Hello,

We build positioning drives in a small turning and milling shop and sell them through dealers, who fit them to lift tables, flaps and dampers. We need a 24 V electric linear actuator with 150 mm of stroke, about 3,000 a year.

It must push and pull 2,500 N at 8 mm/s and 30% duty, and 3,400 N for short peaks. With the power off it must hold 2,500 N either way. If the load jams while the actuator is driving, nothing may break before the controller trips.

At the rear, the machine has an eye 35 mm wide, 20 mm in radius, with a 14 mm hole. At the front, a clevis with an M16 x 1.5 thread takes the actuator's stud. The load runs in its own guides, and the clevis cannot turn. Retracted, the distance from the rear pin to the shoulder behind the stud may be 390 mm at most. The whole unit must fit a space 255 mm wide, without its plugs, and 125 mm high. From 170 mm ahead of the rear pin forward, it passes through an opening 80 mm square, centred on the line of thrust. Keep it under 4.5 kg, and protect it to IP54.

Our controller reverses the 24 V and trips after 0.5 s above 4 A. It reads two normally closed end contacts and a 5 V two-channel pulse count, and must know the position to 0.5 mm. Its leads end in female M12 plugs: T-coded with 4 poles for power, A-coded with 8 for signals.

Dealers must be able to set both end positions from outside, to within 2 mm of the mechanical stops, and change the motor without opening the gearing.

One fitter assembles each unit with hand tools and a small press. Any special tooling must suit this volume.

**Design reasoning**

**What the thrust asks of the drive**

A 4 mm lead needs 120 rpm for 8 mm/s. A 3,000 rpm motor then needs a 25:1 reduction.

- Rated: 2,500 N x 4 mm / 2π / 0.9 = 1.8 N m at the screw. With brake and seal drag I count 2.1 N m.
- Peak: 3,400 N gives 2.4 N m, or 2.7 with drag.
- Power off: 2,500 N turns a ball screw back with 2,500 x 4 / 2π x 0.9 = 1.43 N m.

**Folding the motor out of the length**

| Choice | Option | At the brief's limits | Verdict |
|---|---|---|---|
| Motor | In line, behind the screw | 349 mm + 90 mm of motor = 439 mm; 390 allowed | out |
| | Alongside, pointing forward | The gear case ends 113 mm ahead of the pin, so the motor reaches 203 mm and enters the opening; 25:1 also takes two spur stages | out |
| | Across, under the screw | 349 mm, one gear mesh | chosen |
| Screw | Trapezoidal 14 x 4, efficiency about 0.45 | The peak asks 4.8 N m; the motor gives 4.0 | out |
| | Ball screw 14 x 4 | 2.7 N m, but it runs back | chosen |
| Holding | Worm alone | Its 4.3° lead angle exceeds the 2.9° friction angle at a friction of 0.05 | out |
| | Electric brake on the motor | The brief names no controller output for it, and gear and clutch would carry the held load | out |
| | Wrap spring on the screw | No wiring; holds both ways | chosen |

The worm crosses 30 mm under the screw. The wheel has 25 teeth of module 1.5, and a profile shift of 0.8 brings it to that distance.

**Torque limits in the right order**

The motor gives 0.32 N m at 5.5 A. Through the worm, at an assumed efficiency of 0.5, that is 0.32 x 25 x 0.5 = 4.0 N m. The 4 A trip therefore corresponds to 2.9 N m, just above the 2.7 N m peak.

Between trip and motor sits a slip clutch set to 3.5 N m. A disc spring squeezes the wheel's steel core between two friction washers with about 1,540 N. The acetal teeth are pressed on that core, so they carry neither the squeeze nor the rubbing. At rated load they see 2.1 N m / 18.8 mm = 112 N.

**A brake that the motor unwinds**

A coil of 1.8 mm square wire, 38.8 mm across when free, presses outward in a fixed 38 mm drum. Two dogs on the clutch hub push its tangs and wind it loose before they drive a cam keyed to the screw. When the load turns the screw, the cam's tongue pushes a tang the other way and spreads the coil. With 6.7 turns I estimate 1.5 N m of holding at a friction of 0.05 and 2.4 at 0.06. The load path when holding omits clutch, wheel and worm. The lower figure is only 5% above the 1.43 N m of a 2,500 N load, which would drop if the coil slipped. The coil therefore has two turns more, 8.7 in all: at 0.05 it holds at least 1.5 x e^(4π x 0.05) = 2.8 N m. Of their 3.7 mm, 3 mm is taken from the room in the fork, whose floor still lies 23 mm from the pin for an eye of 20 mm radius. The rest comes from that floor, which keeps 3.5 mm of thickness, and from the play behind the screw's end, so they add nothing to the retracted length.

**Where the thrust goes**

One 6205 bearing takes thrust both ways. Pushing, the screw's shoulder bears on a flanged sleeve, and the outer ring on a step in the housing. Pulling, the journal nut draws cam and clutch axle against the inner ring, and the outer ring bears on a threaded collar.

- Push tube, 1.3 mm wall at the thread relief: 3,400 N / 109 mm² = 31 MPa.
- Cam on the axle's end, the smallest face: 3,400 / 27 = about 125 MPa, plus the nut's preload.
- Pivot pin, 14 mm, in a fork whose gap is 36.8 mm at the pin: 1,700 N x 16.7 mm / 267 mm³ = 106 MPa.
- Screw in compression, 11.6 mm core over 160 mm: it buckles at about 70 kN.

A jam raises these loads by a third. At the clutch's 3.5 N m, less 0.3 of drag, the thrust is 3.2 N m x 2π x 0.9 / 4 mm = 4.5 kN. A 6205 should take only half its 7.8 kN static rating along its axis, 3.9 kN. Before release, its maker must confirm the short overload, or a stronger bearing must go in.

**Guiding a tube that only the clevis keeps from turning**

The clevis cannot turn, so I leave out an internal key; the clevis takes about 2.4 N m at the peak load. An acetal bush at the mouth and a ring behind the push tube guide it. Fully out, their middles are only 51 mm apart, with the stud's shoulder 192 mm ahead of the bush's middle. A side force at the shoulder would load the ring with about 3.7 times as much, so the machine's guides must take it.

**Ends of travel and counting**

Inward, the nut meets the bearing sleeve. Outward, it meets a steel washer backed by an acetal guide and a rubber ring. A magnet on the push tube opens reed contacts in two clamps that slide on the guard tube. Raised bands on the tube keep the clamps from turning.

A magnet in the worm's tail faces a two-axis Hall latch. Four edges a turn and 6.25 turns a millimetre give 25 edges/mm. The brake's play costs about 0.2 mm on reversal. The count is taken ahead of the clutch, so it must be zeroed at the rear switch after every trip.

**Pieces at 3,000 a year**

| Pieces | Material | Process and what it asks |
|---|---|---|
| Gear housing with fork | A356 | Gravity die cast, then bored and milled; 1° draft outside, pockets for even walls |
| Guard tube | 6063-T6 | Extruded with its bands, ends turned, anodised |
| Push tube | S355 | Cold-drawn tube, threaded inside, nickel plated |
| Stud adapter, pivot pin | stainless 303 | Turned |
| Collar, spacers, stop and tip washers | 11SMnPb30 | Turned |
| Bearing sleeve, clutch axle, wheel core | C45 | Turned; the sleeve's seat ground |
| Pressure plate | C45 | Laser cut |
| Clutch hub, brake cam | 42CrMo4 | Turned and milled from tempered bar |
| Brake drum | 100Cr6 | Turned, hardened, ground |
| Brake spring | spring steel | Coiled |
| Worm | 16MnCr5 | Turned, case hardened, ground |
| Worm wheel | acetal | Turned and hobbed; straight helical teeth |
| Slide ring, tip guide | acetal | Turned |
| Guide bush | acetal | Moulded; two cores meet in its bore |
| Friction washers | phenolic laminate | Cut from sheet |
| Motor cover, lid, end cap, carrier, switch clamps | PA6-GF30 | Moulded; thin walls with draft |
| Wiper; buffer | NBR | Moulded; die cut |
| Gaskets | sponge | Die cut |
| Encoder board, terminal board | FR4 | Etched and populated |

Motor, screw with nut, bearings, disc spring, magnets, reed sensors, M12 sockets, O-rings, grommets and fasteners are bought.

**Leads and seals**

No lead moves with the push tube. The two switch leads and the encoder lead enter a duct on the motor cover, each through a grommet with a cable tie behind it. A slack turn round the motor lets the lid come off. A terminal board on the lid joins them to the signal socket, and the motor to the power socket.

A wiper, O-rings, sealed threads and sponge gaskets close the unit. The model has no breather yet, and each stroke displaces π/4 x 28² x 150 = 92 cm³ in 19 s. Some of that air will pass the wiper and can carry moisture in, so IP54 is missed. Before release, a membrane vent must let the guard tube breathe at 0.3 l/min. Its pressure drop at that flow, and a place clear of the sliding clamps and of the grease that the slide ring wipes along the tube, have yet to be worked out.

**Building and service**

The fitter sets the clutch on the bench and stacks bearing, clutch and brake on the screw. The push tube follows. The screw then slides into the housing, where the drum's 40 mm mouth leads the coil in. Shim, collar and guard tube close the front, and the worm is turned into mesh from the side.

Two long M6 screws pull end cap and motor together through the housing. They leave only 1.8 mm of wall to the main bearing's seat. With the lid off, undoing them frees the motor, while the worm stays on its own bearings. Changing the wheel, the wearing part, means breaking the collar's sealed thread.

**Check against the brief**

| Target | Verdict |
|---|---|
| 150 mm stroke | Met stop to stop; 146 mm with both switches set 2 mm early |
| 2,500 N, 8 mm/s, 30% duty | Force and speed met by calculation, at 52% of motor torque; the duty, with its heating and wheel wear, is to be tested |
| 3,400 N peak | To be tested: only 0.2 N m below the trip, and it rests on the worm's efficiency |
| Hold 2,500 N unpowered | To be tested, greased and in both directions; by calculation the brake holds 2.8 N m at a friction of 0.05, against 1.43 from the load |
| Jam without breakage | Not shown: the clutch caps torque at 3.5 N m, but the thrust of 4.5 kN exceeds the main bearing's 3.9 kN; to be tested once the bearing is settled |
| Rear eye, M16 x 1.5 | Met; at least 0.5 mm each side of the eye, 23 mm from pin to fork floor |
| 390 mm retracted | Met, 349 mm |
| 255 x 125 mm | Met, 228 x 112 mm |
| 80 mm opening | Met; clamps reach 34 mm from the axis |
| Under 4.5 kg | Estimated at 3.7 to 4.0 kg; to be weighed |
| IP54 | Missed until the guard tube can breathe through a vent; then to be tested with the tube running in and out |
| Controller and plugs | Met: male M12 sockets, T with 4 pins and A with 8; two normally closed reeds; 5 V count on two channels; 2.9 A at rated load against the 4 A trip |
| Position to 0.5 mm | About 0.24 mm before the axial play of nut and main bearing, to be added from their makers' data; to be tested |
| End positions set from outside | Met, 2 mm before each stop |
| Motor change | Met: with the lid off, two screws free it, and circlips keep the worm and its bearing in the housing |
| Hand tools, small press, tooling | Hand tools and press met, with 50 N m as the highest assembly torque; tooling not costed: casting die, extrusion die and seven moulds must be quoted against 3,000 a year |

design.py (build123d, millimetres) builds the pieces and their assembly, and ends with product, the parts list, where each made piece names the folder of its shop programs. Its other words: bodies: what moves as one, the first standing still; joins: how the copies of a body hold; joints: a tree, each at 0 in the pose drawn; holds_by: the pair that keeps a setting, or hand, or load; stops: copies that meet at the end of a range; couples: gears, screws, belts and cables; cables: drawn only; order: each copy with the way it comes from, and how far; show: about six seconds of the product at work; stands: false if it is held, hung or bolted down; mounted: what a wall, door or bench holds; carries: the load of its use; yearly: how many are made in a year; spec: the ratings, loads, sizes and flows of such a product; drives: what moves each axis; tools: tool points with their payload; unit: two parts of one bought reducer or screw. Part 1 of 3:

FILE: design.py
"""Right-angle ball screw actuator, 24 V, 150 mm stroke.

x runs along the screw from the stud to the fork, y along the worm toward the motor.
Stations (_X, _Y) are counted from where the worm crosses under the screw.
"""

import math

from build123d import *


# ---- Axes
STROKE = 150
AXIS_Z = 82  # the screw above the floor
CENTRES = 30  # the worm under the screw
FIT, RING_PLAY = 0.05, 0.2  # play of a hub that slips on, and of a loose ring
LEAD_IN, EDGE = 0.5, 0.3  # chamfers of seats, and of other edges
PRESS = 0.012  # m5 on a bearing's journal

# ---- Gear housing
BARREL_D, FRONT_X, FRONT_CHAMFER, BARREL_END_X = 60, -45, 1, 43
EAR_R, EAR_L, EAR_TAPER, EAR_STEP, EAR_END_D, EAR_EDGE = 17, 33, 3, 0.6, 57, 1.5
SLOPE_BLEND = 8  # where the barrel falls at 45 degrees to the ears
FORK_GAP, FORK_FLOOR_X, FORK_CORNER = 36, 45, 3
PIVOT_X, PIVOT_D, PIVOT_BOSS_D, FORK_WIDE = 68, 14, 24, 65
WORM_BARREL_D, LIP_Y, BARREL_BLEND = 66, -35, 2
RECESS_D, RECESS_Y = 61.5, -28
POCKET_D, POCKET_Y = 32, -23
COVER_SEAT_Y, MOTOR_Y, LAND_D, LAND_FLAT = 33.5, 37.5, 57, 25
SPIGOT_D, SPIGOT_H, SPIGOT_DEEP = 32, 3, 4
TIE_X, TIE_THREAD, TIE_HOLE = 23, 6, 6.4
TIE_DROP = 1  # under the worm's axis, which leaves 1.8 of wall to the main bearing's seat
TIES = [(x, -TIE_DROP) for x in (-TIE_X, TIE_X)]
MOUTH_D, MOUTH_L, RELIEF_L = 54.4, 3.6, 3
CHAMBER_D, CHAMBER_END_X = 46, 7.5
NOSE_ROOM_D, NOSE_ROOM_X, NOSE_ROOM_END_X = 27, 34.7, 41.5
WORM_ROOM_D, WORM_ROOM_Y = 24.5, -12
CORE_IN_R, CORE_OUT_R = 19.5, 27  # pockets that keep the worm barrel's walls even
CORE_WEB, CORE_UPPER_Y, CORE_CLEAR = 5, 29, 7.5
CAST_STOCK, CORE_STOCK, CAST_DRAFT, CORE_DRAFT, CAST_CORNER = 1, 1.7, 1, 2, 1.5

# ---- Pivot pin and its clips
PIN_L, PIN_CHAMFER, CLIP_Y, CLIP_HOLE = 80, 0.8, 34.5, 3.4
CLIP_WIRE, CLIP_LEG, CLIP_EYE_R, CLIP_EYE_Z = 3, 14.5, 4.7, 19.8
CLIP_WAIST_R, CLIP_GRIP_FROM, CLIP_GRIP_TO, CLIP_LIP = 3, 48, -35, 4

# ---- Bearings: bore, outside, width, inner ring's shoulder
MAIN_BEARING, MAIN_X = (25, 52, 15, 33.6), -32  # 6205
MAIN_END_X = MAIN_X + MAIN_BEARING[2]
WORM_BEARING, WORM_BEARING_Y = (15, 28, 7, 19.2), 19  # 6902
NEEDLE_BORE, NEEDLE_D, NEEDLE_L, NEEDLE_Y = 8, 12, 10, -22.5  # HK0810
NEEDLE, NEEDLE_COUNT, NEEDLE_WALL = 1.5, 15, 0.5
NEEDLE_SEAT_D = 11.97  # R7, as the drawn cup wants in aluminium
SHAFT_GROOVE, BORE_GROOVE = (14.3, 1.1), (29.4, 1.3)  # DIN 471 15 x 1 and DIN 472 28 x 1.2
STAGGER_BORE, STAGGER_D, STAGGER_L = 23.5, 27.9, 2  # a spacer sets the bore's circlip behind the shaft's, whose lugs turn inside it
SHAFT_CLIP_Y = WORM_BEARING_Y + WORM_BEARING[2]
BORE_CLIP_Y = SHAFT_CLIP_Y + STAGGER_L

# ---- Tube collar and guard tube
COLLAR_D, COLLAR_PITCH, COLLAR_L = 54, 1.5, MAIN_X - FRONT_X
COLLAR_NOSE_D, COLLAR_NOSE_L, COLLAR_CHAMFER = 51, 2, 1
COLLAR_BORE, COLLAR_RELIEF_D = 36.5, 40.4
SHIM_BORE, SHIM_T = 42, 0.5  # DIN 988, stacked from 0.3 to 1.1 so that the guard tube's bands stand upright when all is tight
COLLAR_GROOVE_D, COLLAR_GROOVE_Z, COLLAR_GROOVE_W = 52, 1, 2.4
SPANNER_R, SPANNER_D, SPANNER_DEEP = 23.2, 3, 4
GUARD_X, GUARD_L, GUARD_D, GUARD_BORE = -244, 210, 41, 36
BAND_D, BAND_WIDE = 42.5, 28  # raised bands on top and bottom
GUARD_THREAD, GUARD_PITCH, GUARD_THREAD_L, GUARD_TURNED_L = 40, 1, 11, 15
GUARD_IN_COLLAR = GUARD_X + GUARD_L - FRONT_X
BUSH_SEAT_D, BUSH_SEAT_L = 37, 20
CATCH_D, CATCH_Z, CATCH_W = 38, 15.6, 3  # the groove for the bush's barb

# ---- Guide bush and wiper
BUSH_X, BUSH_L, BUSH_BORE = -253, 28, 28.3
BARB_D, BARB_LAND, BARB_RAMP = 37.7, 0.6, 2
BUSH_NOSE_D, BUSH_NOSE_L, BUSH_NECK_D = 35, 1.5, 33
BUSH_FLANGE_D, BUSH_FLANGE_Z, BUSH_FLANGE_L = 40.8, 3, 6
BUSH_SLOT_D, BUSH_SLOT_W, BUSH_RIB, BUSH_SIDE_RIB_Y = 35, 2.4, 4, 13.8  # thin ribs keep the flange from sinking
BUSH_RING_ZS, BUSH_GROOVE_D, BUSH_GROOVE_W = (13.5, 22), 34.7, 2.2
WIPER_L, WIPER_LIP_D, WIPER_WALL = 11.5, 27.4, 1.1
WIPER_KNEE_D, WIPER_KNEE_Z, WIPER_BELLY_D, WIPER_BELLY_Z, WIPER_D = 32.8, 5.8, 37.6, 8, 40.4
WIPER_X = BUSH_X + BUSH_FLANGE_Z - WIPER_L

# ---- Push tube and stud adapter
PUSH_X, PUSH_L, PUSH_D, PUSH_BORE = -265, 225, 28, 23
PUSH_THREAD, PUSH_PITCH, PUSH_THREAD_L = 25, 1.5, 22
PUSH_MOUTH_D, PUSH_MOUTH_L = 25.4, 3
STUD_D, STUD_PITCH, STUD_L, STUD_CHAMFER = 16, 1.5, 48, 1.4
STUD_RELIEF_D, STUD_RELIEF_L = 14, 3
ADAPTER_L, ADAPTER_CHAMFER, ADAPTER_FLATS, ADAPTER_FLATS_L = 16, 1.2, 24, 13.3
ADAPTER_SPIGOT_L, ADAPTER_GROOVE_D, ADAPTER_GROOVE_W = 17, 23, 2.5
ADAPTER_X = PUSH_X - ADAPTER_L - STUD_L

# ---- Ball screw and nut, and what rides on them
SCREW_D, SCREW_LEAD, SCREW_BALL, SCREW_GROOVE_DEEP = 14, 4, 2.8, 1.2
SHOULDER_X = -34  # the nut rests here when the tube is in
NUT_L, NUT_PILOT_D, NUT_PILOT_L = 30, 22.5, 4
NUT_NECK_D, NUT_FLANGE_D, NUT_FLANGE_L = 26.5, 32, 1.5
NUT_SPANNER_R, NUT_SPANNER_D = 11, 2.5  # holes for a face spanner
SCREW_L = STROKE + NUT_L
TIP_X = SHOULDER_X - SCREW_L
JOURNAL_D, JOURNAL_PITCH, JOURNAL_THREAD_X, JOURNAL_END_X = 10, 1, 25.7, 40.2
JOURNAL_HEX, JOURNAL_HEX_L = 5, 5  # a key holds the screw here against its two nuts
TIP_THREAD, TIP_THREAD_L = 8, 15
KEY_B, KEY_L, KEY_X, KEY_SUNK, KEY_IN_HUB = 3, 10, 15, 1.8, 1.4  # DIN 6885
SLIDE_D, SLIDE_L, SLIDE_X = 35.7, 4.5, PUSH_X + PUSH_L
MAGNET_D, MAGNET_L = 35, 6  # opens a limit switch within 5 mm of its middle
STOP_D, STOP_L, GUIDE_D, GUIDE_L = 20, 4, 22.6, 6
BUFFER_D, BUFFER_L, TIP_WASHER_D, TIP_WASHER_L = 21, 3, 19, 4
MAGNET_X = BUSH_X + BUSH_L + STROKE + BUFFER_L + 1  # it stays clear of the guide bush when the front stop squeezes the buffer
TIP_JOURNAL_L = STOP_L + GUIDE_L + BUFFER_L
SLEEVE_FLANGE_D, SLEEVE_FLANGE_L, SLEEVE_SEAT_L = 31, MAIN_X - SHOULDER_X, 10.8

# ---- Worm gear: 25 to 1, right hand, in lithium grease for plastics; the brake holds the load, not the worm
MODULE, TEETH, PRESSURE_ANGLE, SHIFT, BACKLASH = 1.5, 25, 20, 0.8, 0.15
WORM_PITCH_D, WHEEL_W = 20, 10
INSERT_D, INSERT_PRESS, INSERT_RIM_D, INSERT_RIM_L = 28, 0.08, 30, 1.5  # the wheel is pressed on a knurled steel core, which takes the clutch's squeeze and heat
LEAD_ANGLE = math.degrees(math.asin(MODULE / WORM_PITCH_D))
WHEEL_PITCH_D = TEETH * MODULE / math.cos(math.radians(LEAD_ANGLE))
WHEEL_D = WHEEL_PITCH_D + 2 * (1 + SHIFT) * MODULE
WHEEL_ROOT_D = WHEEL_D - 4.5 * MODULE
WORM_LEAD = math.pi * WHEEL_PITCH_D / TEETH
WORM_D, WORM_ROOT_D = WORM_PITCH_D + 2 * MODULE, WORM_PITCH_D - 2.5 * MODULE
WORM_GROOVE_TIP = WORM_LEAD / 2 + BACKLASH - 2.5 * MODULE * math.tan(math.radians(PRESSURE_ANGLE))
WORM_FROM_Y, WORM_TO_Y, WORM_END_Y, WORM_CHAMFER = -10, 9, 34, 1.5
WORM_TAIL_Y, WORM_TAIL_POCKET = -37, 1  # the encoder's magnet sits in its end
WORM_NECK_D, WORM_COLLAR_D, WORM_COLLAR_L = 15, 18, 1.5
WORM_BORE, WORM_BORE_L, WORM_SLOT_W, WORM_SLOT_L = 8.2, 16, 3.6, 4.5  # the motor's shaft and pin float in them

# ---- Slip clutch
AXLE_D, AXLE_FLANGE_D, AXLE_FLANGE_L, AXLE_SPIGOT_L = 13, 30, 2, 4  # clamps the main bearing, and carries the hub
END_FLOAT = 0.2
HUB_X, HUB_D, HUB_PITCH, HUB_FLATS = MAIN_END_X + AXLE_FLANGE_L + END_FLOAT, 18, 1, 16
HUB_FLANGE_D, HUB_FLANGE_L = 37, 2.5
FRICTION_T, PLATE_D, PLATE_T = 1, 36, 2
HUB_FACE_X = WHEEL_W / 2 + FRICTION_T
PLATE_X = -HUB_FACE_X - PLATE_T
DISC_OD, DISC_ID, DISC_T, DISC_FITTED = 35.5, 18.3, 1.25, 1.6  # 2.25 high when free: about 1,540 N, and the nut sets the slip to 3.5 N m
ADJUSTER_X, ADJUSTER_D, ADJUSTER_L = PLATE_X - DISC_FITTED, 28, 5
HUB_FLATS_X, HUB_THREAD_X = 0.5 - HUB_FACE_X, PLATE_X + 0.5

# ---- Two-way wrap spring brake
# The spring presses outward in a fixed drum. Its two tangs lie between the hub's dogs and the tongue of a cam that is keyed to the screw.
# Driven either way, a dog meets a tang after 2 degrees and winds the spring loose, and meets the cam's flank after 9, with the other tang still free: the drag is about 0.23 N m.
# Pushed or pulled by the load, the tongue meets a tang and spreads the spring: it holds at least 2.8 N m at a friction of 0.05, and 5.1 at 0.06.
DRUM_X, DRUM_END_X, DRUM_D, DRUM_BORE, DRUM_PRESS = 8, 28.2, 42, 38, 0.07
DRUM_MOUTH_D, DRUM_MOUTH_L = 40, 1.2  # leads the spring in
DOG_X, DOG_D, DOG_W, DOG_L = HUB_FACE_X + HUB_FLANGE_L, 33.5, 20, 18.2  # their round backs centre the coil on its way into the drum
DOG_PLAY, TANG_PLAY, TONGUE_PLAY = 1.7, 0.5, 1.5  # from dog to cam, from dog to tang, and from tang to tongue
CAM_X, CAM_D, CAM_W, CAM_FLANGE_L = DOG_X + END_FLOAT, 31, 12, 1.5
CAM_END_X = CAM_X + DOG_L + CAM_FLANGE_L
BRAKE_WIRE, BRAKE_PITCH, BRAKE_BEND, BRAKE_TANG_L = 1.8, 1.85, 4, 3  # square wire, which lies flat on the drum
BRAKE_FREE = -65  # degrees: it is coiled so much less than it sits, 38.8 across when free
BRAKE_R = (DRUM_BORE - BRAKE_WIRE) / 2
DOG_GAP = CAM_W + 2 * DOG_PLAY
TANG_Y = (DOG_GAP - BRAKE_WIRE) / 2 - TANG_PLAY
TANG_ANGLE = math.degrees(math.asin((TANG_Y + BRAKE_BEND) / (BRAKE_R - BRAKE_BEND)))
TANG_X = (BRAKE_R - BRAKE_BEND) * math.cos(math.radians(TANG_ANGLE))
BRAKE_TURNS = 9 - TANG_ANGLE / 180
TONGUE_W, TONGUE_X, TONGUE_ROOT = 2 * (TANG_Y - TONGUE_PLAY) - BRAKE_WIRE, 6, 3.5

# ---- Motor
MOTOR_D, MOTOR_L, MOTOR_BELL_L, MOTOR_THREAD_L = 70, 90, 14, 12
MOTOR_SHAFT_D, MOTOR_SHAFT_L, DRIVE_PIN_D, DRIVE_PIN_L, DRIVE_PIN_Y = 8, 17.5, 3, 14, 31.5
MOTOR_TAB_X, MOTOR_TAB_Y, MOTOR_TAB_L = -8, 4, 5
ARMATURE_D, ARMATURE_L, COMMUTATOR_D = 42, 42, 20

# ---- Motor cover and lid
COVER_WALL, COVER_Y, COVER_L = 2, 35.5, 125
COVER_R, COVER_END_R, COVER_EDGE = 42.4, 48, 3
SECTOR = (0.6, 29.5, 34)  # raised strips: height, half width at the floor and at the lid
RIDGE = (1.1, 8.5, 9.5)
SIDE_RIB = (0.4, 0.6, 1.8)
DUCT_L, DUCT_R, DUCT_HALF, DUCT_SIDE, DUCT_RAMP = 50, 55, 16, 27, 30  # the cable duct; its sides and its front end slope
DUCT_HOLE_ZS, DUCT_HOLE_IN = (82, 93, 104), 6.5
LID_R, LID_RIM, LID_SKIRT, LID_T, LID_PLAY = 50.4, 1.8, 3.6, 2, 0.3
TAB_HALF, TAB_R, TAB_WALL = 11, 52, 1.6
GASKET_T, GASKET_FITTED = 3, 2  # closed-cell sponge
LID_Y = COVER_Y + COVER_L + GASKET_FITTED  # its inner face
POST_R, POST_D, POST_FLOOR, LID_THREAD, LID_HOLE = 27, 13.4, 2.4, 4, 4.5
POST_L = LID_Y - MOTOR_Y - MOTOR_L
SOCKET_X, SOCKET_Y, SOCKET_L, SOCKET_HOLE = -22, 13, 19, 16.2  # male M12 panel connectors
BOARD_T, BOARD_HOLE, BOSS_D, PILOT_D, PILOT_DEEP, BOARD_SCREW_L = 1.6, 3.2, 6, 2.5, 7.1, 8  # for 2.9 tapping screws
TERMINAL_X, TERMINAL_L, TERMINAL_W, TERMINAL_UP = 16, 44, 38, 6.5
TERMINAL_HOLES = [(x, y) for x in (-18, 18) for y in (-15, 15)]
TERMINAL_PLUGS = {"power": (9, -12), "motor": (9, 6), "signal": (-6, 14), "front switch": (-2, -2), "rear switch": (0, 6), "encoder": (-8, -12)}
MOULD_DRAFT, ROOT = 1, 0.5  # of the mouldings; the radius at a boss's root

# ---- End cap, carrier and encoder
CAP_GASKET_T, CAP_GASKET_FITTED = 2, 1.3
CAP_Y, CAP_L, CAP_D, CAP_END_D, CAP_EDGE, CAP_WALL = RECESS_Y - CAP_GASKET_FITTED, 21.5, 61.2, 59, 4.5, 2.2
NOTCH_R, NOTCH_FLARE, NOTCH_EDGE = 7.2, 14, 0.6
CAP_BOSS_R, CAP_BOSS_ANGLES, CAP_CABLE_Y = 19, (90, 235, 305), -40.5
SPACER_D, SPACER_L = 10, CAP_GASKET_FITTED + CAP_WALL  # the tie screws clamp through them
SPACER_SEAL_D, SPACER_SEAL_L, SPACER_CORD = 7.6, 1.4, 1  # an O-ring in each seals the screw's shank
ENCODER_Y, ENCODER_D, ENCODER_FOOT = -39.5, 53, 20.5  # its bare face; the parts look into the cap
ENCODER_NOTCH_W, ENCODER_NOTCH_L = 9, 10  # the lead steps down to its grommet here
ENCODER_PLUG_Y, ENCODER_PLUG_UP = 9, 2.3  # the mouth of its socket, which faces the grommet
CARRIER_WALL, CARRIER_SLEEVE_D, CARRIER_HOLE, CARRIER_PRESS = 1.5, 24.5, 8.6, 0.1
CARRIER_L = POCKET_Y - ENCODER_Y - 0.1  # it runs on to the board, which keeps it in its pocket
CARRIER_WING_D, CARRIER_WING_W, CARRIER_RIM = 55, 22, 4
PULSE_MAGNET_D, PULSE_MAGNET_L = 6, 2.5  # it passes through the needle bearing with the worm

# ---- Leads
LEAD_D = 4.4  # tight in its grommet
LOOP_R = 40  # each lead lies in a slack turn round the motor
GROMMET_HOLE, GROMMET_BORE, GROMMET_D, GROMMET_LIP, GROMMET_PANEL, GROMMET_SEAT_D = 6, 4, 9, 1.5, 1.5, 10
STRAP_W, STRAP_T, STRAP_HEAD = 2.5, 1, (5, 4.7, 3.6)  # a cable tie behind each grommet takes the pull
STRAP_Z = -GROMMET_PANEL - GROMMET_LIP - STRAP_HEAD[1] / 2

# ---- Limit switches
# They are set by sliding. Here they trip 133 and 16.5 mm out; 15 further forward and 14.5 further back they trip 2 mm before each hard stop.
SWITCH_XS, CLAMP_L = (-216, -105.5), 34
CLAMP_R, CLAMP_FOOT_R, CLAMP_SIDE, CLAMP_CORNER, CLAMP_DRAFT = 24, 33.7, 14, 1.5, 0.75
SLIT_Y, SLIT_W, LUG_T, CLAMP_WALL, CLAMP_EDGE, CLAMP_POCKET_CORNER = 6, 3, 3.7, 2.3, 0.6, 1.2
CLAMP_SCREW_Z, CLAMP_HOLE, NUT_SLOT_W, NUT_SLOT_H, NUT_SLOT_FLOOR = -27.4, 3.4, 4, 5.7, -3.3
REED_AT, REED_D, REED_L, REED_DRAFT = (-5.5, -27), 6, 16, 0.5  # the front one is potted on its seat's floor, the rear one flush with the mouth
REED_XS = (SWITCH_XS[0] + CLAMP_WALL, SWITCH_XS[1] + CLAMP_L - REED_L)

UP = (Align.CENTER, Align.CENTER, Align.MIN)
DOWN = (Align.CENTER, Align.CENTER, Align.MAX)


def tan(degrees):
    return math.tan(math.radians(degrees))


def polar(radius, degrees):
    return Vector(radius, 0).rotate(Axis.Z, degrees)


# ---- Features, added to the part that is being built


def rod(d, z0, z1, mode=Mode.ADD):
    with Locations((0, 0, z0)):
        Cylinder(d / 2, z1 - z0, align=UP, mode=mode)


def bore(d, z0, z1):
    rod(d, z0, z1, Mode.SUBTRACT)


def cone(d0, d1, z0, z1, mode=Mode.ADD):
    with Locations((0, 0, z0)):
        Cone(d0 / 2, d1 / 2, z1 - z0, align=UP, mode=mode)


def turned(*corners, mode=Mode.ADD):
    """A body of revolution from the corners (radius, z) of its half section."""
    with BuildSketch(Plane.XZ) as section:
        Polygon(*corners, align=None)
    revolve(section.sketch, Axis.Z, mode=mode)


def drafted(outline, z0, z1, angle=MOULD_DRAFT, mode=Mode.ADD):
    """An extrusion of an outline that narrows by the draft angle on its way from z0 to z1."""
    start = Plane((0, 0, z0), z_dir=(0, 0, z1 - z0))
    prisms = [Solid.extrude(Pos(0, 0, z0) * face, (0, 0, z1 - z0)) for face in outline.faces()]
    add([p.draft([f for f in p.faces() if abs(f.normal_at().Z) < 0.5], start, angle) for p in prisms], mode=mode)


def groove(floor_d, outside_d, z0, z1):
    turned((floor_d / 2, z0), (outside_d / 2 + 1, z0), (outside_d / 2 + 1, z1), (floor_d / 2, z1), mode=Mode.SUBTRACT)


def flats(across, z0, z1, reach=20):
    with Locations(*[(0, side * (across + reach) / 2, z0) for side in (-1, 1)]):
        Box(2 * reach, reach, z1 - z0, align=UP, mode=Mode.SUBTRACT)


def rims(builder, *places):
    """The circular edges at the given (diameter, z)."""
    circles = builder.edges().filter_by(GeomType.CIRCLE)
    return [e for e in circles if any(abs(e.radius - d / 2) < 1e-3 and abs(e.arc_center.Z - z) < 1e-3 for d, z in places)]


def washer(inside, outside, length, edge=0.0):
    with BuildPart() as ring:
        rod(outside, 0, length)
        bore(inside, 0, length)
        if edge:
            chamfer(ring.edges().filter_by(GeomType.CIRCLE), edge)
    return ring.part


# ---- Places: z of a piece lies along the screw, along the worm, or along the worm toward the cap

GEAR = Location((0, 0, AXIS_Z))
SCREW_AXIS = Plane((0, 0, 0), x_dir=(0, 1, 0), z_dir=(1, 0, 0))
WORM_AXIS = Plane((0, 0, -CENTRES), x_dir=(-1, 0, 0), z_dir=(0, 1, 0))
CAP_AXIS = Plane((0, 0, -CENTRES), x_dir=(1, 0, 0), z_dir=(0, -1, 0))
PIVOT_AXIS = Plane((PIVOT_X, 0, 0), x_dir=(1, 0, 0), z_dir=(0, -1, 0))
FLIP = Rot(0, 180, 0)


def on_screw(x):
    return GEAR * SCREW_AXIS.offset(x).location


def on_worm(y):
    return GEAR * WORM_AXIS.offset(y).location


def on_cap(y):
    return GEAR * CAP_AXIS.offset(-y).location


def on_pivot(y):
    return GEAR * PIVOT_AXIS.offset(-y).location


# ---- Gear housing


def between(builder, one, other):
    """The edges along which the faces that pass one test meet those that pass the other."""
    edges = [{e for face in builder.faces().filter_by(test) for e in face.edges()} for test in (one, other)]
    return [e for e in builder.edges() if e in edges[0] and e in edges[1]]


def round_about(axis):
    return lambda face: face.geom_type in (GeomType.CYLINDER, GeomType.CONE) and face.axis_of_rotation.is_coaxial(axis)


def housing_outside():
    """Barrel, fork and worm barrel as cast. One half is built, on z = 0 where the die parts, and mirrored."""
    front, end, long = FRONT_X - CAST_STOCK, PIVOT_X + EAR_R + 1, MOTOR_Y + CAST_STOCK
    r, touch = BARREL_D / 2, Vector(PIVOT_X, 0) + polar(EAR_R, 90 - EAR_TAPER)
    root = touch + polar(EAR_L, 180 - EAR_TAPER)
    shoulder = root + Vector(-1, 1) * (r + 3 - root.Y)
    worm, pivot = Axis((0, -CENTRES, 0), (0, 0, 1)), Axis((PIVOT_X, 0, 0), (0, 0, 1))
    with BuildSketch() as side_view:
        with BuildLine():
            FilletPolyline(shoulder, root, touch, radius=SLOPE_BLEND)
            mirror(about=Plane.XZ)
            ThreePointArc(touch, (PIVOT_X + EAR_R, 0), (touch.X, -touch.Y))
            Polyline(shoulder, (front - 2, r + 3), (front - 2, -r - 3), (shoulder.X, -r - 3))
        make_face()
    with BuildSketch() as barrel:
        Polygon((front, 0), (front, r), (BARREL_END_X, r), (BARREL_END_X + EAR_STEP, r - EAR_STEP), (end, EAR_END_D / 2), (end, 0), align=None)
    with BuildPart() as half:
        drafted(side_view.sketch, 0, r + 1, CAST_DRAFT)
        revolve(barrel.sketch, Axis.X, 180, mode=Mode.INTERSECT)
        fillet(between(half, round_about(Axis.X), lambda f: not round_about(Axis.X)(f) and f.center().X > 0 and f.center().Z > 1), EAR_EDGE)
        with Locations(worm.position):
            cone(WORM_BARREL_D, WORM_BARREL_D - 2 * long * tan(CAST_DRAFT), 0, long)
        fillet(between(half, round_about(worm), lambda f: f.center().Z > 1 and f.geom_type != GeomType.PLANE and not round_about(worm)(f)), BARREL_BLEND)
        with Locations(pivot.position):
            cone(PIVOT_BOSS_D + 2, PIVOT_BOSS_D, FORK_GAP / 2, FORK_WIDE / 2)
        fillet(between(half, round_about(pivot), round_about(Axis.X)) + half.faces().filter_by(Plane.XY).sort_by(Axis.X)[-1].edges(), EAR_EDGE)
    with BuildPart() as outside:
        add(Plane.XZ.location * half.solid().fuse(half.solid().mirror(Plane.XY), tol=1e-4))
        with Locations(CAP_AXIS):
            bore(2 * WORM_BARREL_D, CAST_STOCK - LIP_Y, long + 1)
    return outside.part


def fork_gap():
    """The room between the ears, drafted toward the rear."""
    spread, end = 50 * tan(CAST_DRAFT), FORK_FLOOR_X + 50
    with BuildPart() as gap:
        with BuildSketch() as plan:
            Polygon((FORK_FLOOR_X, -FORK_GAP / 2), (end, -FORK_GAP / 2 - spread), (end, FORK_GAP / 2 + spread), (FORK_FLOOR_X, FORK_GAP / 2), align=None)
            fillet(plan.vertices().group_by(Axis.X)[0], FORK_CORNER)
        extrude(amount=EAR_R + 6, both=True)
    return gap.part


def gear_core():
    """The room for bearing, clutch, wheel and brake as cast."""
    front, slope = FRONT_X - CAST_STOCK, tan(CAST_DRAFT)
    seat, room, drum = (d / 2 - CORE_STOCK for d in (MAIN_BEARING[1], CHAMBER_D, DRUM_D))
    step, neck, floor = MAIN_END_X - CAST_STOCK, CHAMBER_END_X - CAST_STOCK, DRUM_END_X + 2
    with BuildPart() as core:
        turned((0, front), (seat + (step - front) * slope, front), (seat, step), (room + (neck - step) * slope, step), (room, neck - 4), (drum + (floor - neck) * slope, neck), (drum, floor),
               (NOSE_ROOM_D / 2, NOSE_ROOM_X), (NOSE_ROOM_D / 2 - 0.5, NOSE_ROOM_END_X), (0, NOSE_ROOM_END_X))
        fillet(rims(core, (NOSE_ROOM_D - 1, NOSE_ROOM_END_X), (2 * seat, step), (2 * drum, floor)), CAST_CORNER)
    return SCREW_AXIS.location * core.part


def core_pocket(plane, floor, top, upper):
    """A crescent between the worm's bore and the barrel's wall, clear of the tie screws."""
    with BuildSketch() as mouth:
        Circle(CORE_OUT_R)
        Circle(CORE_IN_R, mode=Mode.SUBTRACT)
        with Locations((0, -CORE_CLEAR if upper else CORE_CLEAR)):
            Rectangle(WORM_BARREL_D, WORM_BARREL_D, align=(Align.CENTER, Align.MAX if upper else Align.MIN), mode=Mode.SUBTRACT)
        Rectangle(WORM_BARREL_D, 2 * CORE_CLEAR, mode=Mode.SUBTRACT)
        fillet(mouth.vertices(), 2 * CAST_CORNER)
    with BuildPart() as pocket:
        drafted(mouth.sketch, top, floor, CORE_DRAFT)
        fillet(pocket.edges().group_by(Axis.Z)[0], CAST_CORNER)
    return plane.location * pocket.part


def housing_casting():
    motor_top, cap_top = MOTOR_Y + CAST_STOCK, CAST_STOCK - LIP_Y
    with BuildPart() as casting:
        add(housing_outside())
        add([fork_gap(), gear_core()], mode=Mode.SUBTRACT)
        with Locations(WORM_AXIS):
            cone(WORM_ROOM_D, WORM_ROOM_D + 2 * (motor_top - WORM_ROOM_Y) * tan(CAST_DRAFT), WORM_ROOM_Y, motor_top, Mode.SUBTRACT)
        with Locations(CAP_AXIS):
            cone(RECESS_D - 2.6, RECESS_D - 2, CAST_STOCK - RECESS_Y, cap_top, Mode.SUBTRACT)
            cone(POCKET_D - 2.6, POCKET_D - 2, CAST_STOCK - POCKET_Y, CAST_STOCK - RECESS_Y, Mode.SUBTRACT)
            cone(NEEDLE_D - 3.5, NEEDLE_D - 2.5, -WORM_ROOM_Y, CAST_STOCK - POCKET_Y, Mode.SUBTRACT)
        floors = ((WORM_ROOM_D, WORM_ROOM_Y), (RECESS_D - 2.6, RECESS_Y - CAST_STOCK), (POCKET_D - 2.6, POCKET_Y - CAST_STOCK))
        circles = casting.edges().filter_by(GeomType.CIRCLE)
        fillet([e for e in circles if any(abs(e.radius - d / 2) < 1e-3 and abs(e.arc_center.Y - y) < 1e-3 for d, y in floors)], CAST_CORNER)
        add(core_pocket(WORM_AXIS, CORE_WEB / 2, motor_top, upper=False), mode=Mode.SUBTRACT)
        add(core_pocket(WORM_AXIS, CORE_UPPER_Y, motor_top, upper=True), mode=Mode.SUBTRACT)
        add(core_pocket(CAP_AXIS, CORE_WEB / 2, CAST_STOCK - RECESS_Y, upper=False), mode=Mode.SUBTRACT)
    return casting.part


def land_outline(play=0.0):
    """The motor's seat; its flat keeps the cover from turning."""
    with BuildSketch() as outline:
        Circle(LAND_D / 2 + play)
        with Locations((0, LAND_FLAT + play)):
            Rectangle(LAND_D, LAND_D, align=(Align.CENTER, Align.MIN), mode=Mode.SUBTRACT)
    return outline.sketch


def make_gear_housing():
    r, seat, c = BARREL_D / 2, MAIN_BEARING[1] / 2, LEAD_IN
    relief_end = MAIN_X + c
    with BuildPart() as main_bore:
        turned((0, FRONT_X - 2), (r + 2, FRONT_X - 2), (r + 2, FRONT_X + 2 + FRONT_CHAMFER), (r - FRONT_CHAMFER, FRONT_X), (MOUTH_D / 2 + c, FRONT_X), (MOUTH_D / 2, FRONT_X + c), (MOUTH_D / 2, FRONT_X + MOUTH_L), (0, FRONT_X + MOUTH_L))
        rod(COLLAR_D, FRONT_X, relief_end)
        rod(MOUTH_D, relief_end - RELIEF_L, relief_end)
        rod(2 * seat, relief_end, MAIN_END_X)
        rod(CHAMBER_D, MAIN_END_X, CHAMBER_END_X)
        cone(DRUM_D + 2 * c, DRUM_D, CHAMBER_END_X, CHAMBER_END_X + c)
        rod(DRUM_D, CHAMBER_END_X, DRUM_END_X)
    with BuildPart() as motor_side:
        with BuildSketch(Plane.XY.offset(COVER_SEAT_Y)):
            Circle(WORM_BARREL_D / 2 + 1)
            add(land_outline(), mode=Mode.SUBTRACT)
        extrude(amount=MOTOR_Y - COVER_SEAT_Y)
        rod(WORM_BARREL_D + 2, MOTOR_Y, MOTOR_Y + 2)
        cone(SPIGOT_D, SPIGOT_D + 2 * c, MOTOR_Y - c, MOTOR_Y)
        rod(SPIGOT_D, MOTOR_Y - SPIGOT_DEEP, MOTOR_Y)
        cone(WORM_BEARING[1], WORM_BEARING[1] + 2 * c, MOTOR_Y - SPIGOT_DEEP - c, MOTOR_Y - SPIGOT_DEEP)
        rod(WORM_BEARING[1], WORM_BEARING_Y, MOTOR_Y)
        rod(BORE_GROOVE[0], BORE_CLIP_Y, BORE_CLIP_Y + BORE_GROOVE[1])
        rod(NEEDLE_SEAT_D, RECESS_Y, WORM_ROOM_Y + 1)
        with Locations(*TIES):
            rod(TIE_HOLE, LIP_Y, MOTOR_Y)
    with BuildPart() as cap_side:
        rod(WORM_BARREL_D + 2, -LIP_Y, 2 - LIP_Y)
        rod(RECESS_D, -RECESS_Y, -LIP_Y)
        cone(RECESS_D, RECESS_D + 2 * c, -LIP_Y - c, -LIP_Y)
        rod(POCKET_D, -POCKET_Y, -RECESS_Y)
        cone(NEEDLE_SEAT_D, NEEDLE_SEAT_D + 2 * c, -POCKET_Y - c, -POCKET_Y)
    with BuildPart() as housing:
        add(housing_casting())
        add([SCREW_AXIS.location * main_bore.part, WORM_AXIS.location * motor_side.part, CAP_AXIS.location * cap_side.part], mode=Mode.SUBTRACT)
        with Locations(PIVOT_AXIS, PIVOT_AXIS.location * FLIP):
            bore(PIVOT_D, 0, FORK_WIDE)
            cone(PIVOT_D, PIVOT_D + 2 * c, FORK_WIDE / 2 - c, FORK_WIDE / 2, Mode.SUBTRACT)
    return housing.part


def make_pivot_pin():
    with BuildPart() as pin:
        Cylinder((PIVOT_D - FIT) / 2, PIN_L)
        chamfer(pin.edges().filter_by(GeomType.CIRCLE), PIN_CHAMFER)
        with Locations(*[Location((0, 0, z), (90, 0, 0)) for z in (-CLIP_Y, CLIP_Y)]):
            Cylinder(CLIP_HOLE / 2, 2 * PIVOT_D, mode=Mode.SUBTRACT)
    return pin.part


def make_r_clip():
    grip = (PIVOT_D + CLIP_WIRE) / 2
    to_waist = polar(grip + CLIP_WAIST_R, CLIP_GRIP_FROM) - Vector(CLIP_EYE_R, CLIP_EYE_Z)
    straight = math.sqrt(to_waist.length**2 - (CLIP_EYE_R + CLIP_WAIST_R) ** 2)
    heading = math.degrees(math.atan2(to_waist.Y, to_waist.X) - math.atan2(CLIP_EYE_R + CLIP_WAIST_R, straight))
    with BuildPart() as clip:
        with BuildLine() as wire:
            leg = Line((0, -CLIP_LEG), (0, CLIP_EYE_Z))
            eye = JernArc(leg @ 1, leg % 1, CLIP_EYE_R, heading - 90)
            back = Line(eye @ 1, eye @ 1 + polar(straight, heading))
            waist = TangentArc(back @ 1, polar(grip, CLIP_GRIP_FROM), tangent=back % 1)
            hug = TangentArc(waist @ 1, polar(grip, CLIP_GRIP_TO), tangent=waist % 1)
            lip = JernArc(hug @ 1, hug % 1, CLIP_LIP, 70)
            Line(lip @ 1, lip @ 1 + (lip % 1) * CLIP_LIP)
        with BuildSketch(Plane.XZ.offset(CLIP_LEG)):
            Circle(CLIP_WIRE / 2)
        sweep(path=wire.line)
    return clip.part


# ---- Guard tube and its ends


def make_tube_collar():
    nose = COLLAR_L - COLLAR_NOSE_L
    with BuildPart() as collar:
        rod(COLLAR_D, 0, nose)
        rod(COLLAR_NOSE_D, nose, COLLAR_L)
        groove(COLLAR_GROOVE_D, COLLAR_D, COLLAR_GROOVE_Z, COLLAR_GROOVE_Z + COLLAR_GROOVE_W)
        bore(COLLAR_BORE, 0, COLLAR_L)
        bore(GUARD_THREAD, 0, GUARD_IN_COLLAR)
        bore(COLLAR_RELIEF_D, GUARD_IN_COLLAR - 2 * GUARD_PITCH, GUARD_IN_COLLAR)
        groove(SHIM_BORE - RING_PLAY, COLLAR_NOSE_D, COLLAR_L - SHIM_T, COLLAR_L)  # centres the shim, through which it presses on the outer ring
        chamfer(rims(collar, (COLLAR_D, nose)), COLLAR_CHAMFER)
        chamfer(rims(collar, (COLLAR_D, 0), (GUARD_THREAD, 0)), EDGE)
        with Locations((-SPANNER_R, 0), (SPANNER_R, 0)):
            bore(SPANNER_D, 0, SPANNER_DEEP)
    return collar.part


def guard_outline():
    with BuildSketch() as outline:
        Circle(BAND_D / 2)
        Rectangle(BAND_WIDE, BAND_D + 1, mode=Mode.INTERSECT)
        Circle(GUARD_D / 2)
    return outline.sketch


def make_guard_tube():
    with BuildPart() as tube:
        extrude(guard_outline(), GUARD_L)
        bore(GUARD_BORE, 0, GUARD_L)
        bore(BUSH_SEAT_D, 0, BUSH_SEAT_L)
        bore(CATCH_D, CATCH_Z, CATCH_Z + CATCH_W)
        groove(GUARD_THREAD, BAND_D, GUARD_L - GUARD_TURNED_L, GUARD_L)
        chamfer(rims(tube, (BUSH_SEAT_D, 0), (GUARD_THREAD, GUARD_L), (GUARD_BORE, GUARD_L)), LEAD_IN)
    return tube.part


def bush_bore():
    """Narrowest in the middle, where two cores meet."""
    r, mouth = BUSH_BORE / 2, BUSH_BORE / 2 + BUSH_L / 2 * tan(0.5)
    return [(mouth + 0.5, BUSH_L), (mouth, BUSH_L - 0.5), (r, BUSH_L / 2), (mouth, 0)]


def make_guide_bush():
    shank, back = BUSH_SEAT_D - FIT, BUSH_FLANGE_Z + BUSH_FLANGE_L
    barb = back + CATCH_Z + RING_PLAY
    slot_z = BUSH_FLANGE_Z + (BUSH_FLANGE_L - BUSH_SLOT_W) / 2
    with BuildPart() as slots:
        turned((BUSH_SLOT_D / 2, slot_z + 0.3), (BUSH_FLANGE_D / 2 + 1, slot_z - 0.1), (BUSH_FLANGE_D / 2 + 1, slot_z + BUSH_SLOT_W + 0.1), (BUSH_SLOT_D / 2, slot_z + BUSH_SLOT_W - 0.3))
        Box(BUSH_RIB, 2 * BUSH_FLANGE_D, BUSH_L, align=UP, mode=Mode.SUBTRACT)
        Box(2 * BUSH_FLANGE_D, BUSH_RIB, BUSH_L, align=UP, mode=Mode.SUBTRACT)
        with Locations((0, -BUSH_SIDE_RIB_Y), (0, BUSH_SIDE_RIB_Y)):
            Box(2 * BUSH_FLANGE_D, BUSH_SLOT_W, BUSH_L, align=UP, mode=Mode.SUBTRACT)
    with BuildPart() as bush:
        rod(BUSH_NOSE_D, 0, BUSH_NOSE_L - 0.1)
        cone(BUSH_NOSE_D, BUSH_NECK_D, BUSH_NOSE_L - 0.1, BUSH_NOSE_L)  # the wiper's groove has draft
        rod(BUSH_NECK_D, BUSH_NOSE_L, BUSH_FLANGE_Z)
        cone(BUSH_NECK_D, BUSH_FLANGE_D, BUSH_FLANGE_Z, BUSH_FLANGE_Z + 0.2)
        rod(BUSH_FLANGE_D, BUSH_FLANGE_Z + 0.2, back)
        rod(shank, back, BUSH_L)
        chamfer(rims(bush, (shank, BUSH_L), (BUSH_NOSE_D, 0)), LEAD_IN)
        rod(BARB_D, barb, barb + BARB_LAND)
        cone(BARB_D, shank, barb + BARB_LAND, barb + BARB_LAND + BARB_RAMP)
        for z in BUSH_RING_ZS:
            groove(BUSH_GROOVE_D, shank, z - BUSH_GROOVE_W / 2, z + BUSH_GROOVE_W / 2)
        turned((0, 0), (0, BUSH_L), *bush_bore(), mode=Mode.SUBTRACT)
        add(slots.part, mode=Mode.SUBTRACT)
    return bush.part


def make_wiper():
    lip, nose, bead = WIPER_LIP_D / 2, BUSH_X - WIPER_X, BUSH_X + BUSH_NOSE_L - WIPER_X
    with BuildPart() as wiper:
        with BuildSketch(Plane.XZ):
            with BuildLine():
                front = Polyline((lip, 0), (lip + 0.7, 0), (WIPER_KNEE_D / 2, WIPER_KNEE_Z))
                belly = ThreePointArc(front @ 1, (WIPER_BELLY_D / 2, WIPER_BELLY_Z), (WIPER_D / 2, WIPER_L))
                Polyline(belly @ 1, (BUSH_NECK_D / 2, WIPER_L), (BUSH_NECK_D / 2, bead), (BUSH_NOSE_D / 2, bead), (BUSH_NOSE_D / 2, nose),
                         (BUSH_NECK_D / 2, nose - 1), (WIPER_KNEE_D / 2 - WIPER_WALL, WIPER_KNEE_Z + 0.5), (lip, 1.4), (lip, 0))
            make_face()
        revolve(axis=Axis.Z)
    return wiper.part


# ---- What goes out and in


def make_push_tube():
    with BuildPart() as tube:
        rod(PUSH_D, 0, PUSH_L)
        bore(PUSH_BORE, 0, PUSH_L)
        for mouth, way in ((0, 1), (PUSH_L, -1)):
            bore(PUSH_THREAD, *sorted((mouth, mouth + way * PUSH_THREAD_L)))
            bore(PUSH_MOUTH_D, *sorted((mouth + way * PUSH_THREAD_L, mouth + way * (PUSH_THREAD_L + RELIEF_L))))
        bore(PUSH_MOUTH_D, 0, PUSH_MOUTH_L)
        chamfer(rims(tube, (PUSH_D, 0), (PUSH_MOUTH_D, 0), (PUSH_D, PUSH_L)), EDGE)
    return tube.part


def make_stud_adapter():
    seat, end = STUD_L + ADAPTER_L, STUD_L + ADAPTER_L + ADAPTER_SPIGOT_L
    with BuildPart() as adapter:
        rod(STUD_D, 0, STUD_L)  # M16 x 1.5 for a rod end or clevis
        rod(PUSH_D, STUD_L, seat)
        rod(PUSH_THREAD, seat, end)
        chamfer(rims(adapter, (STUD_D, 0)), STUD_CHAMFER)
        chamfer(rims(adapter, (PUSH_D, STUD_L), (PUSH_THREAD, end)), ADAPTER_CHAMFER)
        groove(STUD_RELIEF_D, STUD_D, STUD_L - STUD_RELIEF_L, STUD_L)
        groove(ADAPTER_GROOVE_D, PUSH_THREAD, seat, seat + ADAPTER_GROOVE_W)
        flats(ADAPTER_FLATS, STUD_L, STUD_L + ADAPTER_FLATS_L)
    return adapter.part


def make_slide_ring():
    return washer(NUT_NECK_D + RING_PLAY, SLIDE_D, SLIDE_L, EDGE)


def make_switch_magnet():
    return washer(PUSH_D + 0.1, MAGNET_D, MAGNET_L, 0.3)


def make_ball_nut():
    neck = NUT_L - NUT_FLANGE_L - SLIDE_L
    with BuildPart() as nut:
        rod(NUT_PILOT_D, 0, NUT_PILOT_L)
        rod(PUSH_THREAD, NUT_PILOT_L, neck)
        rod(NUT_NECK_D, neck, NUT_L - NUT_FLANGE_L)
        rod(NUT_FLANGE_D, NUT_L - NUT_FLANGE_L, NUT_L)
        chamfer(rims(nut, (NUT_PILOT_D, 0), (PUSH_THREAD, NUT_PILOT_L)), 0.8)
        groove(PUSH_THREAD - 2, PUSH_THREAD, neck - 2, neck)
        bore(SCREW_D + 0.4, 0, NUT_L)
        bore(SCREW_D + 3, 0, 1)  # seats of the wipers
        bore(SCREW_D + 3, NUT_L - 1, NUT_L)
        with Locations((-NUT_SPANNER_R, 0), (NUT_SPANNER_R, 0)):
            bore(NUT_SPANNER_D, NUT_L - SPANNER_DEEP, NUT_L)
    return nut.part


# ---- The screw and what turns with it


def helical_groove(section, radius, lead):
    """One right-hand turn of a groove, from its section in the XZ plane."""
    return Solid.sweep(section.face(), Wire([Edge.make_helix(lead, lead, radius)]), is_frenet=True)


def make_ball_screw():
    """z = 0 is the front end of the ball track."""
    tip, end = -TIP_JOURNAL_L - TIP_THREAD_L, JOURNAL_END_X - TIP_X
    middle = SCREW_D / 2 - SCREW_GROOVE_DEEP + SCREW_BALL / 2
    with BuildSketch(Plane.XZ) as ball:
        with Locations((middle, 0)):
            Circle(SCREW_BALL / 2)
    with BuildPart() as screw:
        rod(SCREW_D, 0, SCREW_L)
        turn = helical_groove(ball.sketch, middle, SCREW_LEAD)
        add([Pos(0, 0, (k - 0.75) * SCREW_LEAD) * Rot(0, 0, 90) * turn for k in range(-1, SCREW_L // SCREW_LEAD + 2)], mode=Mode.SUBTRACT, clean=False)
        rod(JOURNAL_D, -TIP_JOURNAL_L, 0)
        rod(TIP_THREAD, tip, -TIP_JOURNAL_L)
        rod(JOURNAL_D, SCREW_L, end)
        chamfer(rims(screw, (TIP_THREAD, tip), (JOURNAL_D, end)), 0.8)
        with BuildSketch(Plane.YZ.offset(JOURNAL_D / 2 - KEY_SUNK)):
            with Locations((0, KEY_X - TIP_X)):
                SlotOverall(KEY_L, KEY_B, rotation=90)
        extrude(amount=KEY_B, mode=Mode.SUBTRACT)
        with BuildSketch(Plane.XY.offset(end)):
            RegularPolygon(JOURNAL_HEX / 2, 6, major_radius=False)
        extrude(amount=-JOURNAL_HEX_L, mode=Mode.SUBTRACT)
    return screw.part


def make_stop_washer():
    return washer(JOURNAL_D + RING_PLAY, STOP_D, STOP_L, EDGE)


def make_tip_guide():
    return washer(JOURNAL_D + RING_PLAY, GUIDE_D, GUIDE_L, EDGE)


def make_buffer():
    return washer(JOURNAL_D + RING_PLAY, BUFFER_D, BUFFER_L)


def make_tip_washer():
    return washer(TIP_THREAD + RING_PLAY, TIP_WASHER_D, TIP_WASHER_L, EDGE)


def make_bearing_sleeve():
    end = SLEEVE_FLANGE_L + SLEEVE_SEAT_L
    with BuildPart() as sleeve:
        rod(SLEEVE_FLANGE_D, 0, SLEEVE_FLANGE_L)  # the nut's rear stop
        rod(MAIN_BEARING[0] + PRESS, SLEEVE_FLANGE_L, end)
        bore(JOURNAL_D + FIT, 0, end)
        chamfer(rims(sleeve, (MAIN_BEARING[0] + PRESS, end)), LEAD_IN)
        chamfer(rims(sleeve, (SLEEVE_FLANGE_D, 0), (JOURNAL_D + FIT, 0), (JOURNAL_D + FIT, end)), EDGE)
    return sleeve.part


def make_clutch_axle():
    """z = 0 bears on the main bearing's inner ring."""
    spigot, end = MAIN_BEARING[0] - FIT, CAM_X - MAIN_END_X
    with BuildPart() as axle:
        rod(spigot, -AXLE_SPIGOT_L, 0)
        rod(AXLE_FLANGE_D, 0, AXLE_FLANGE_L)
        rod(AXLE_D - FIT, AXLE_FLANGE_L, end)
        bore(JOURNAL_D + FIT, -AXLE_SPIGOT_L, end)
        chamfer(rims(axle, (spigot, -AXLE_SPIGOT_L), (AXLE_D - FIT, end), (JOURNAL_D + FIT, -AXLE_SPIGOT_L)), EDGE)
    return axle.part


def make_clutch_hub():
    face, dogs = HUB_FACE_X - HUB_X, DOG_X - HUB_X
    with BuildPart() as hub:
        rod(HUB_D, 0, face)
        rod(HUB_FLANGE_D, face, dogs)
        rod(DOG_D, dogs, dogs + DOG_L)
        bore(AXLE_D, 0, dogs + DOG_L)
        chamfer(rims(hub, (HUB_D, 0), (AXLE_D, 0), (DOG_D, dogs + DOG_L)), LEAD_IN)
        flats(HUB_FLATS, 0, HUB_FLATS_X - HUB_X)  # they drive the pressure plate
        with Locations((0, 0, dogs)):
            Box(HUB_FLANGE_D, DOG_GAP, DOG_L, align=UP, mode=Mode.SUBTRACT)  # leaves the two dogs
        with Locations(Rot(0, 0, 90)):
            flats(DOG_W, dogs, dogs + DOG_L)  # room for the bends of the spring's tangs
    return hub.part


def make_friction_washer():
    return washer(DISC_ID, INSERT_D - RING_PLAY, FRICTION_T)


def make_pressure_plate():
    with BuildPart() as plate:
        with BuildSketch():
            Circle(PLATE_D / 2)
            with BuildSketch(mode=Mode.SUBTRACT):
                Circle(DISC_ID / 2)
                Rectangle(2 * HUB_D, HUB_FLATS + RING_PLAY, mode=Mode.INTERSECT)
        extrude(amount=PLATE_T)
    return plate.part

def wheel_outline():
    """Involute teeth, one of them on +x."""
    pitch, pressure = WHEEL_PITCH_D / 2, math.atan(tan(PRESSURE_ANGLE) / math.cos(math.radians(LEAD_ANGLE)))
    base, step = pitch * math.cos(pressure), 360 / TEETH
    involute = lambda a: math.degrees(math.tan(a) - a)
    half = lambda r: step / 4 + math.degrees((SHIFT * MODULE * math.tan(pressure) - BACKLASH / 2) / pitch) + involute(pressure) - involute(math.acos(base / r))
    radii = [(WHEEL_ROOT_D + (WHEEL_D - WHEEL_ROOT_D) * k / 5) / 2 for k in range(6)]
    with BuildSketch() as outline:
        with BuildLine():
            for k in range(TEETH):
                rise = Spline([polar(r, k * step - half(r)) for r in radii])
                fall = Spline([polar(r, k * step + half(r)) for r in radii[::-1]])
                ThreePointArc(rise @ 1, polar(WHEEL_D / 2, k * step), fall @ 0)
                ThreePointArc(fall @ 1, polar(radii[0], (k + 0.5) * step), polar(radii[0], (k + 1) * step - half(radii[0])))
        make_face()
    return outline.face()


WHEEL_TWIST = math.degrees(WHEEL_W * tan(LEAD_ANGLE) / (WHEEL_PITCH_D / 2))


def make_wheel_core():
    with BuildPart() as core:
        rod(INSERT_D + INSERT_PRESS, 0, WHEEL_W)
        rod(INSERT_RIM_D, WHEEL_W - INSERT_RIM_L, WHEEL_W)  # the wheel stops on it
        bore(HUB_D + FIT, 0, WHEEL_W)
        chamfer(rims(core, (INSERT_D + INSERT_PRESS, 0), (HUB_D + FIT, 0), (HUB_D + FIT, WHEEL_W)), EDGE)
    return core.part


def make_worm_wheel():
    with BuildPart() as wheel:
        add(Solid.extrude_linear_with_rotation(wheel_outline(), (0, 0, 0), (0, 0, WHEEL_W), WHEEL_TWIST))
        bore(INSERT_D, 0, WHEEL_W)
        bore(INSERT_RIM_D + RING_PLAY, WHEEL_W - INSERT_RIM_L, WHEEL_W)
        chamfer(rims(wheel, (INSERT_D, WHEEL_W - INSERT_RIM_L)), EDGE)
    return wheel.part


def make_brake_spring():
    """A close right-hand coil of square wire; both ends turn inward as tangs, side by side on -x."""
    with BuildPart() as spring:
        with BuildLine():
            coil = add(Rot(0, 0, 180 + TANG_ANGLE) * Edge.make_helix(BRAKE_PITCH, BRAKE_TURNS * BRAKE_PITCH, BRAKE_R)).edge()
        with BuildSketch(Plane(coil @ 0, x_dir=polar(1, TANG_ANGLE), z_dir=coil % 0)):
            Rectangle(BRAKE_WIRE, BRAKE_WIRE)
        sweep(path=coil, is_frenet=True)
        for end, side in ((1, 1), (0, -1)):
            with BuildLine() as tang:
                bend = TangentArc(coil @ end, (-TANG_X, side * TANG_Y, (coil @ end).Z), tangent=(coil % end) * side)
                Line(bend @ 1, bend @ 1 + (bend % 1) * BRAKE_TANG_L)
            sweep(spring.faces().filter_by(GeomType.PLANE).sort_by_distance(coil @ end)[0], tang.line)
    return spring.part


def make_brake_cam():
    end = CAM_END_X - CAM_X
    with BuildSketch() as rebates:
        with Locations(*[(-TONGUE_X, side * (TONGUE_W + CAM_D) / 2) for side in (-1, 1)]):
            with Locations((TONGUE_ROOT, 0)):
                RectangleRounded(CAM_D, CAM_D, TONGUE_ROOT, align=(Align.MAX, Align.CENTER))
    with BuildPart() as cam:
        rod(CAM_D, 0, DOG_L)
        rod(HUB_FLANGE_D, DOG_L, end)  # keeps the spring on
        bore(JOURNAL_D + FIT, 0, end)
        chamfer(rims(cam, (CAM_D, 0)), LEAD_IN)
        chamfer(rims(cam, (JOURNAL_D + FIT, 0)), EDGE)
        flats(CAM_W, 0, DOG_L)  # the dogs drive it here
        extrude(rebates.sketch, DOG_L, mode=Mode.SUBTRACT)  # leave the tongue between the spring's tangs
        Box(JOURNAL_D / 2 + KEY_IN_HUB, KEY_B, end, align=(Align.MIN, Align.CENTER, Align.MIN), mode=Mode.SUBTRACT)
    return cam.part


def make_brake_drum():
    end = DRUM_END_X - DRUM_X
    with BuildPart() as drum:
        rod(DRUM_D + DRUM_PRESS, 0, end)
        chamfer(drum.edges().filter_by(GeomType.CIRCLE), LEAD_IN)
        bore(DRUM_BORE, 0, end)
        cone(DRUM_MOUTH_D, DRUM_BORE, 0, DRUM_MOUTH_L, Mode.SUBTRACT)
    return drum.part


# ---- Worm and motor


def make_worm():
    """z = 0 lies under the screw."""
    root, out = WORM_ROOT_D / 2, WORM_D / 2 + 0.2
    narrow, wide = WORM_GROOVE_TIP / 2, WORM_GROOVE_TIP / 2 + (out - root) * tan(PRESSURE_ANGLE)
    with BuildSketch(Plane.XZ) as gap:
        Polygon((root, -narrow), (out, -wide), (out, wide), (root, narrow), align=None)
    with BuildPart() as worm:
        rod(WORM_D, WORM_FROM_Y, WORM_TO_Y)
        chamfer(worm.edges().filter_by(GeomType.CIRCLE), WORM_CHAMFER)
        turn = helical_groove(gap.sketch, root, WORM_LEAD)
        for k in range(-3, 3):
            add(Pos(0, 0, k * WORM_LEAD) * Rot(0, 0, 90) * turn, mode=Mode.SUBTRACT)
        rod(NEEDLE_BORE, WORM_TAIL_Y, WORM_FROM_Y)
        bore(PULSE_MAGNET_D + FIT, WORM_TAIL_Y, WORM_TAIL_Y + WORM_TAIL_POCKET)
        chamfer(rims(worm, (NEEDLE_BORE, WORM_TAIL_Y)), EDGE)
        rod(WORM_NECK_D, WORM_TO_Y, WORM_BEARING_Y - WORM_COLLAR_L)
        rod(WORM_COLLAR_D, WORM_BEARING_Y - WORM_COLLAR_L, WORM_BEARING_Y)
        rod(WORM_BEARING[0] + PRESS, WORM_BEARING_Y, WORM_END_Y)
        groove(SHAFT_GROOVE[0], WORM_BEARING[0], SHAFT_CLIP_Y, SHAFT_CLIP_Y + SHAFT_GROOVE[1])
        bore(WORM_BORE, WORM_END_Y - WORM_BORE_L, WORM_END_Y)
        chamfer(rims(worm, (WORM_BEARING[0] + PRESS, WORM_END_Y), (WORM_BORE, WORM_END_Y)), LEAD_IN)
        with Locations((0, 0, WORM_END_Y)):
            Box(2 * WORM_BEARING[0], WORM_SLOT_W, WORM_SLOT_L, align=DOWN, mode=Mode.SUBTRACT)  # takes the motor's cross pin
    return worm.part


def make_bearing_spacer():
    with BuildPart() as spacer:
        add(washer(STAGGER_BORE, STAGGER_D, STAGGER_L))
        chamfer(rims(spacer, (STAGGER_D, 0)), EDGE)
    return spacer.part


def make_motor():
    with BuildPart() as motor:
        rod(MOTOR_D - 1, 0, MOTOR_L)
        rod(MOTOR_D, MOTOR_BELL_L, MOTOR_L - MOTOR_BELL_L)
        rod(SPIGOT_D - FIT, -SPIGOT_H, 0)
        chamfer(rims(motor, (MOTOR_D - 1, 0), (MOTOR_D - 1, MOTOR_L), (SPIGOT_D - FIT, -SPIGOT_H)), LEAD_IN)
        bore(MOTOR_SHAFT_D + FIT, -SPIGOT_H, MOTOR_L - 4)
        bore(ARMATURE_D + 1, MOTOR_BELL_L, MOTOR_L - MOTOR_BELL_L)
        with Locations(*TIES):
            bore(TIE_THREAD, 0, MOTOR_THREAD_L)
        with Locations((0, -POST_R), (0, POST_R)):
            bore(LID_THREAD, MOTOR_L - MOTOR_THREAD_L, MOTOR_L)
        with Locations((MOTOR_TAB_X, -MOTOR_TAB_Y, MOTOR_L), (MOTOR_TAB_X, MOTOR_TAB_Y, MOTOR_L)):
            Box(4.8, 0.8, MOTOR_TAB_L, align=UP)  # brush terminals
    return motor.part


def make_motor_shaft():
    with BuildPart() as shaft:
        rod(MOTOR_SHAFT_D, -MOTOR_SHAFT_L, MOTOR_L - 4.1)
        chamfer(rims(shaft, (MOTOR_SHAFT_D, -MOTOR_SHAFT_L)), LEAD_IN)
        rod(ARMATURE_D, MOTOR_BELL_L + 2, MOTOR_BELL_L + 2 + ARMATURE_L)
        rod(COMMUTATOR_D, MOTOR_BELL_L + 2, MOTOR_L - MOTOR_BELL_L - 2)
        with Locations(Location((0, 0, DRIVE_PIN_Y - MOTOR_Y), (0, 90, 0))):
            Cylinder(DRIVE_PIN_D / 2, DRIVE_PIN_L, mode=Mode.SUBTRACT)
    return shaft.part


# ---- Motor cover and lid


def cover_cone(grow, z0, edge=0.0):
    """The cover's cone, grown by so much, from z0 to the lid, with a round edge at z0."""
    at = lambda z: 2 * (COVER_R + grow + (COVER_END_R - COVER_R) * z / COVER_L)
    with BuildPart() as body:
        cone(at(z0), at(COVER_L), z0, COVER_L)
        if edge:
            fillet(rims(body, (at(z0), z0)), edge)
    return body.part


def cover_strip(high, near, far, turn=0):
    """A pair of raised strips, top and bottom, that run the cover's length."""
    with BuildPart() as strip:
        with BuildSketch(Plane.XZ.rotated((0, 0, turn))):
            Polygon((-near, 0), (near, 0), (far, COVER_L), (-far, COVER_L), align=None)
        extrude(amount=LID_R, both=True)
        add(cover_cone(high, COVER_EDGE + 1), mode=Mode.INTERSECT)
    return strip.part
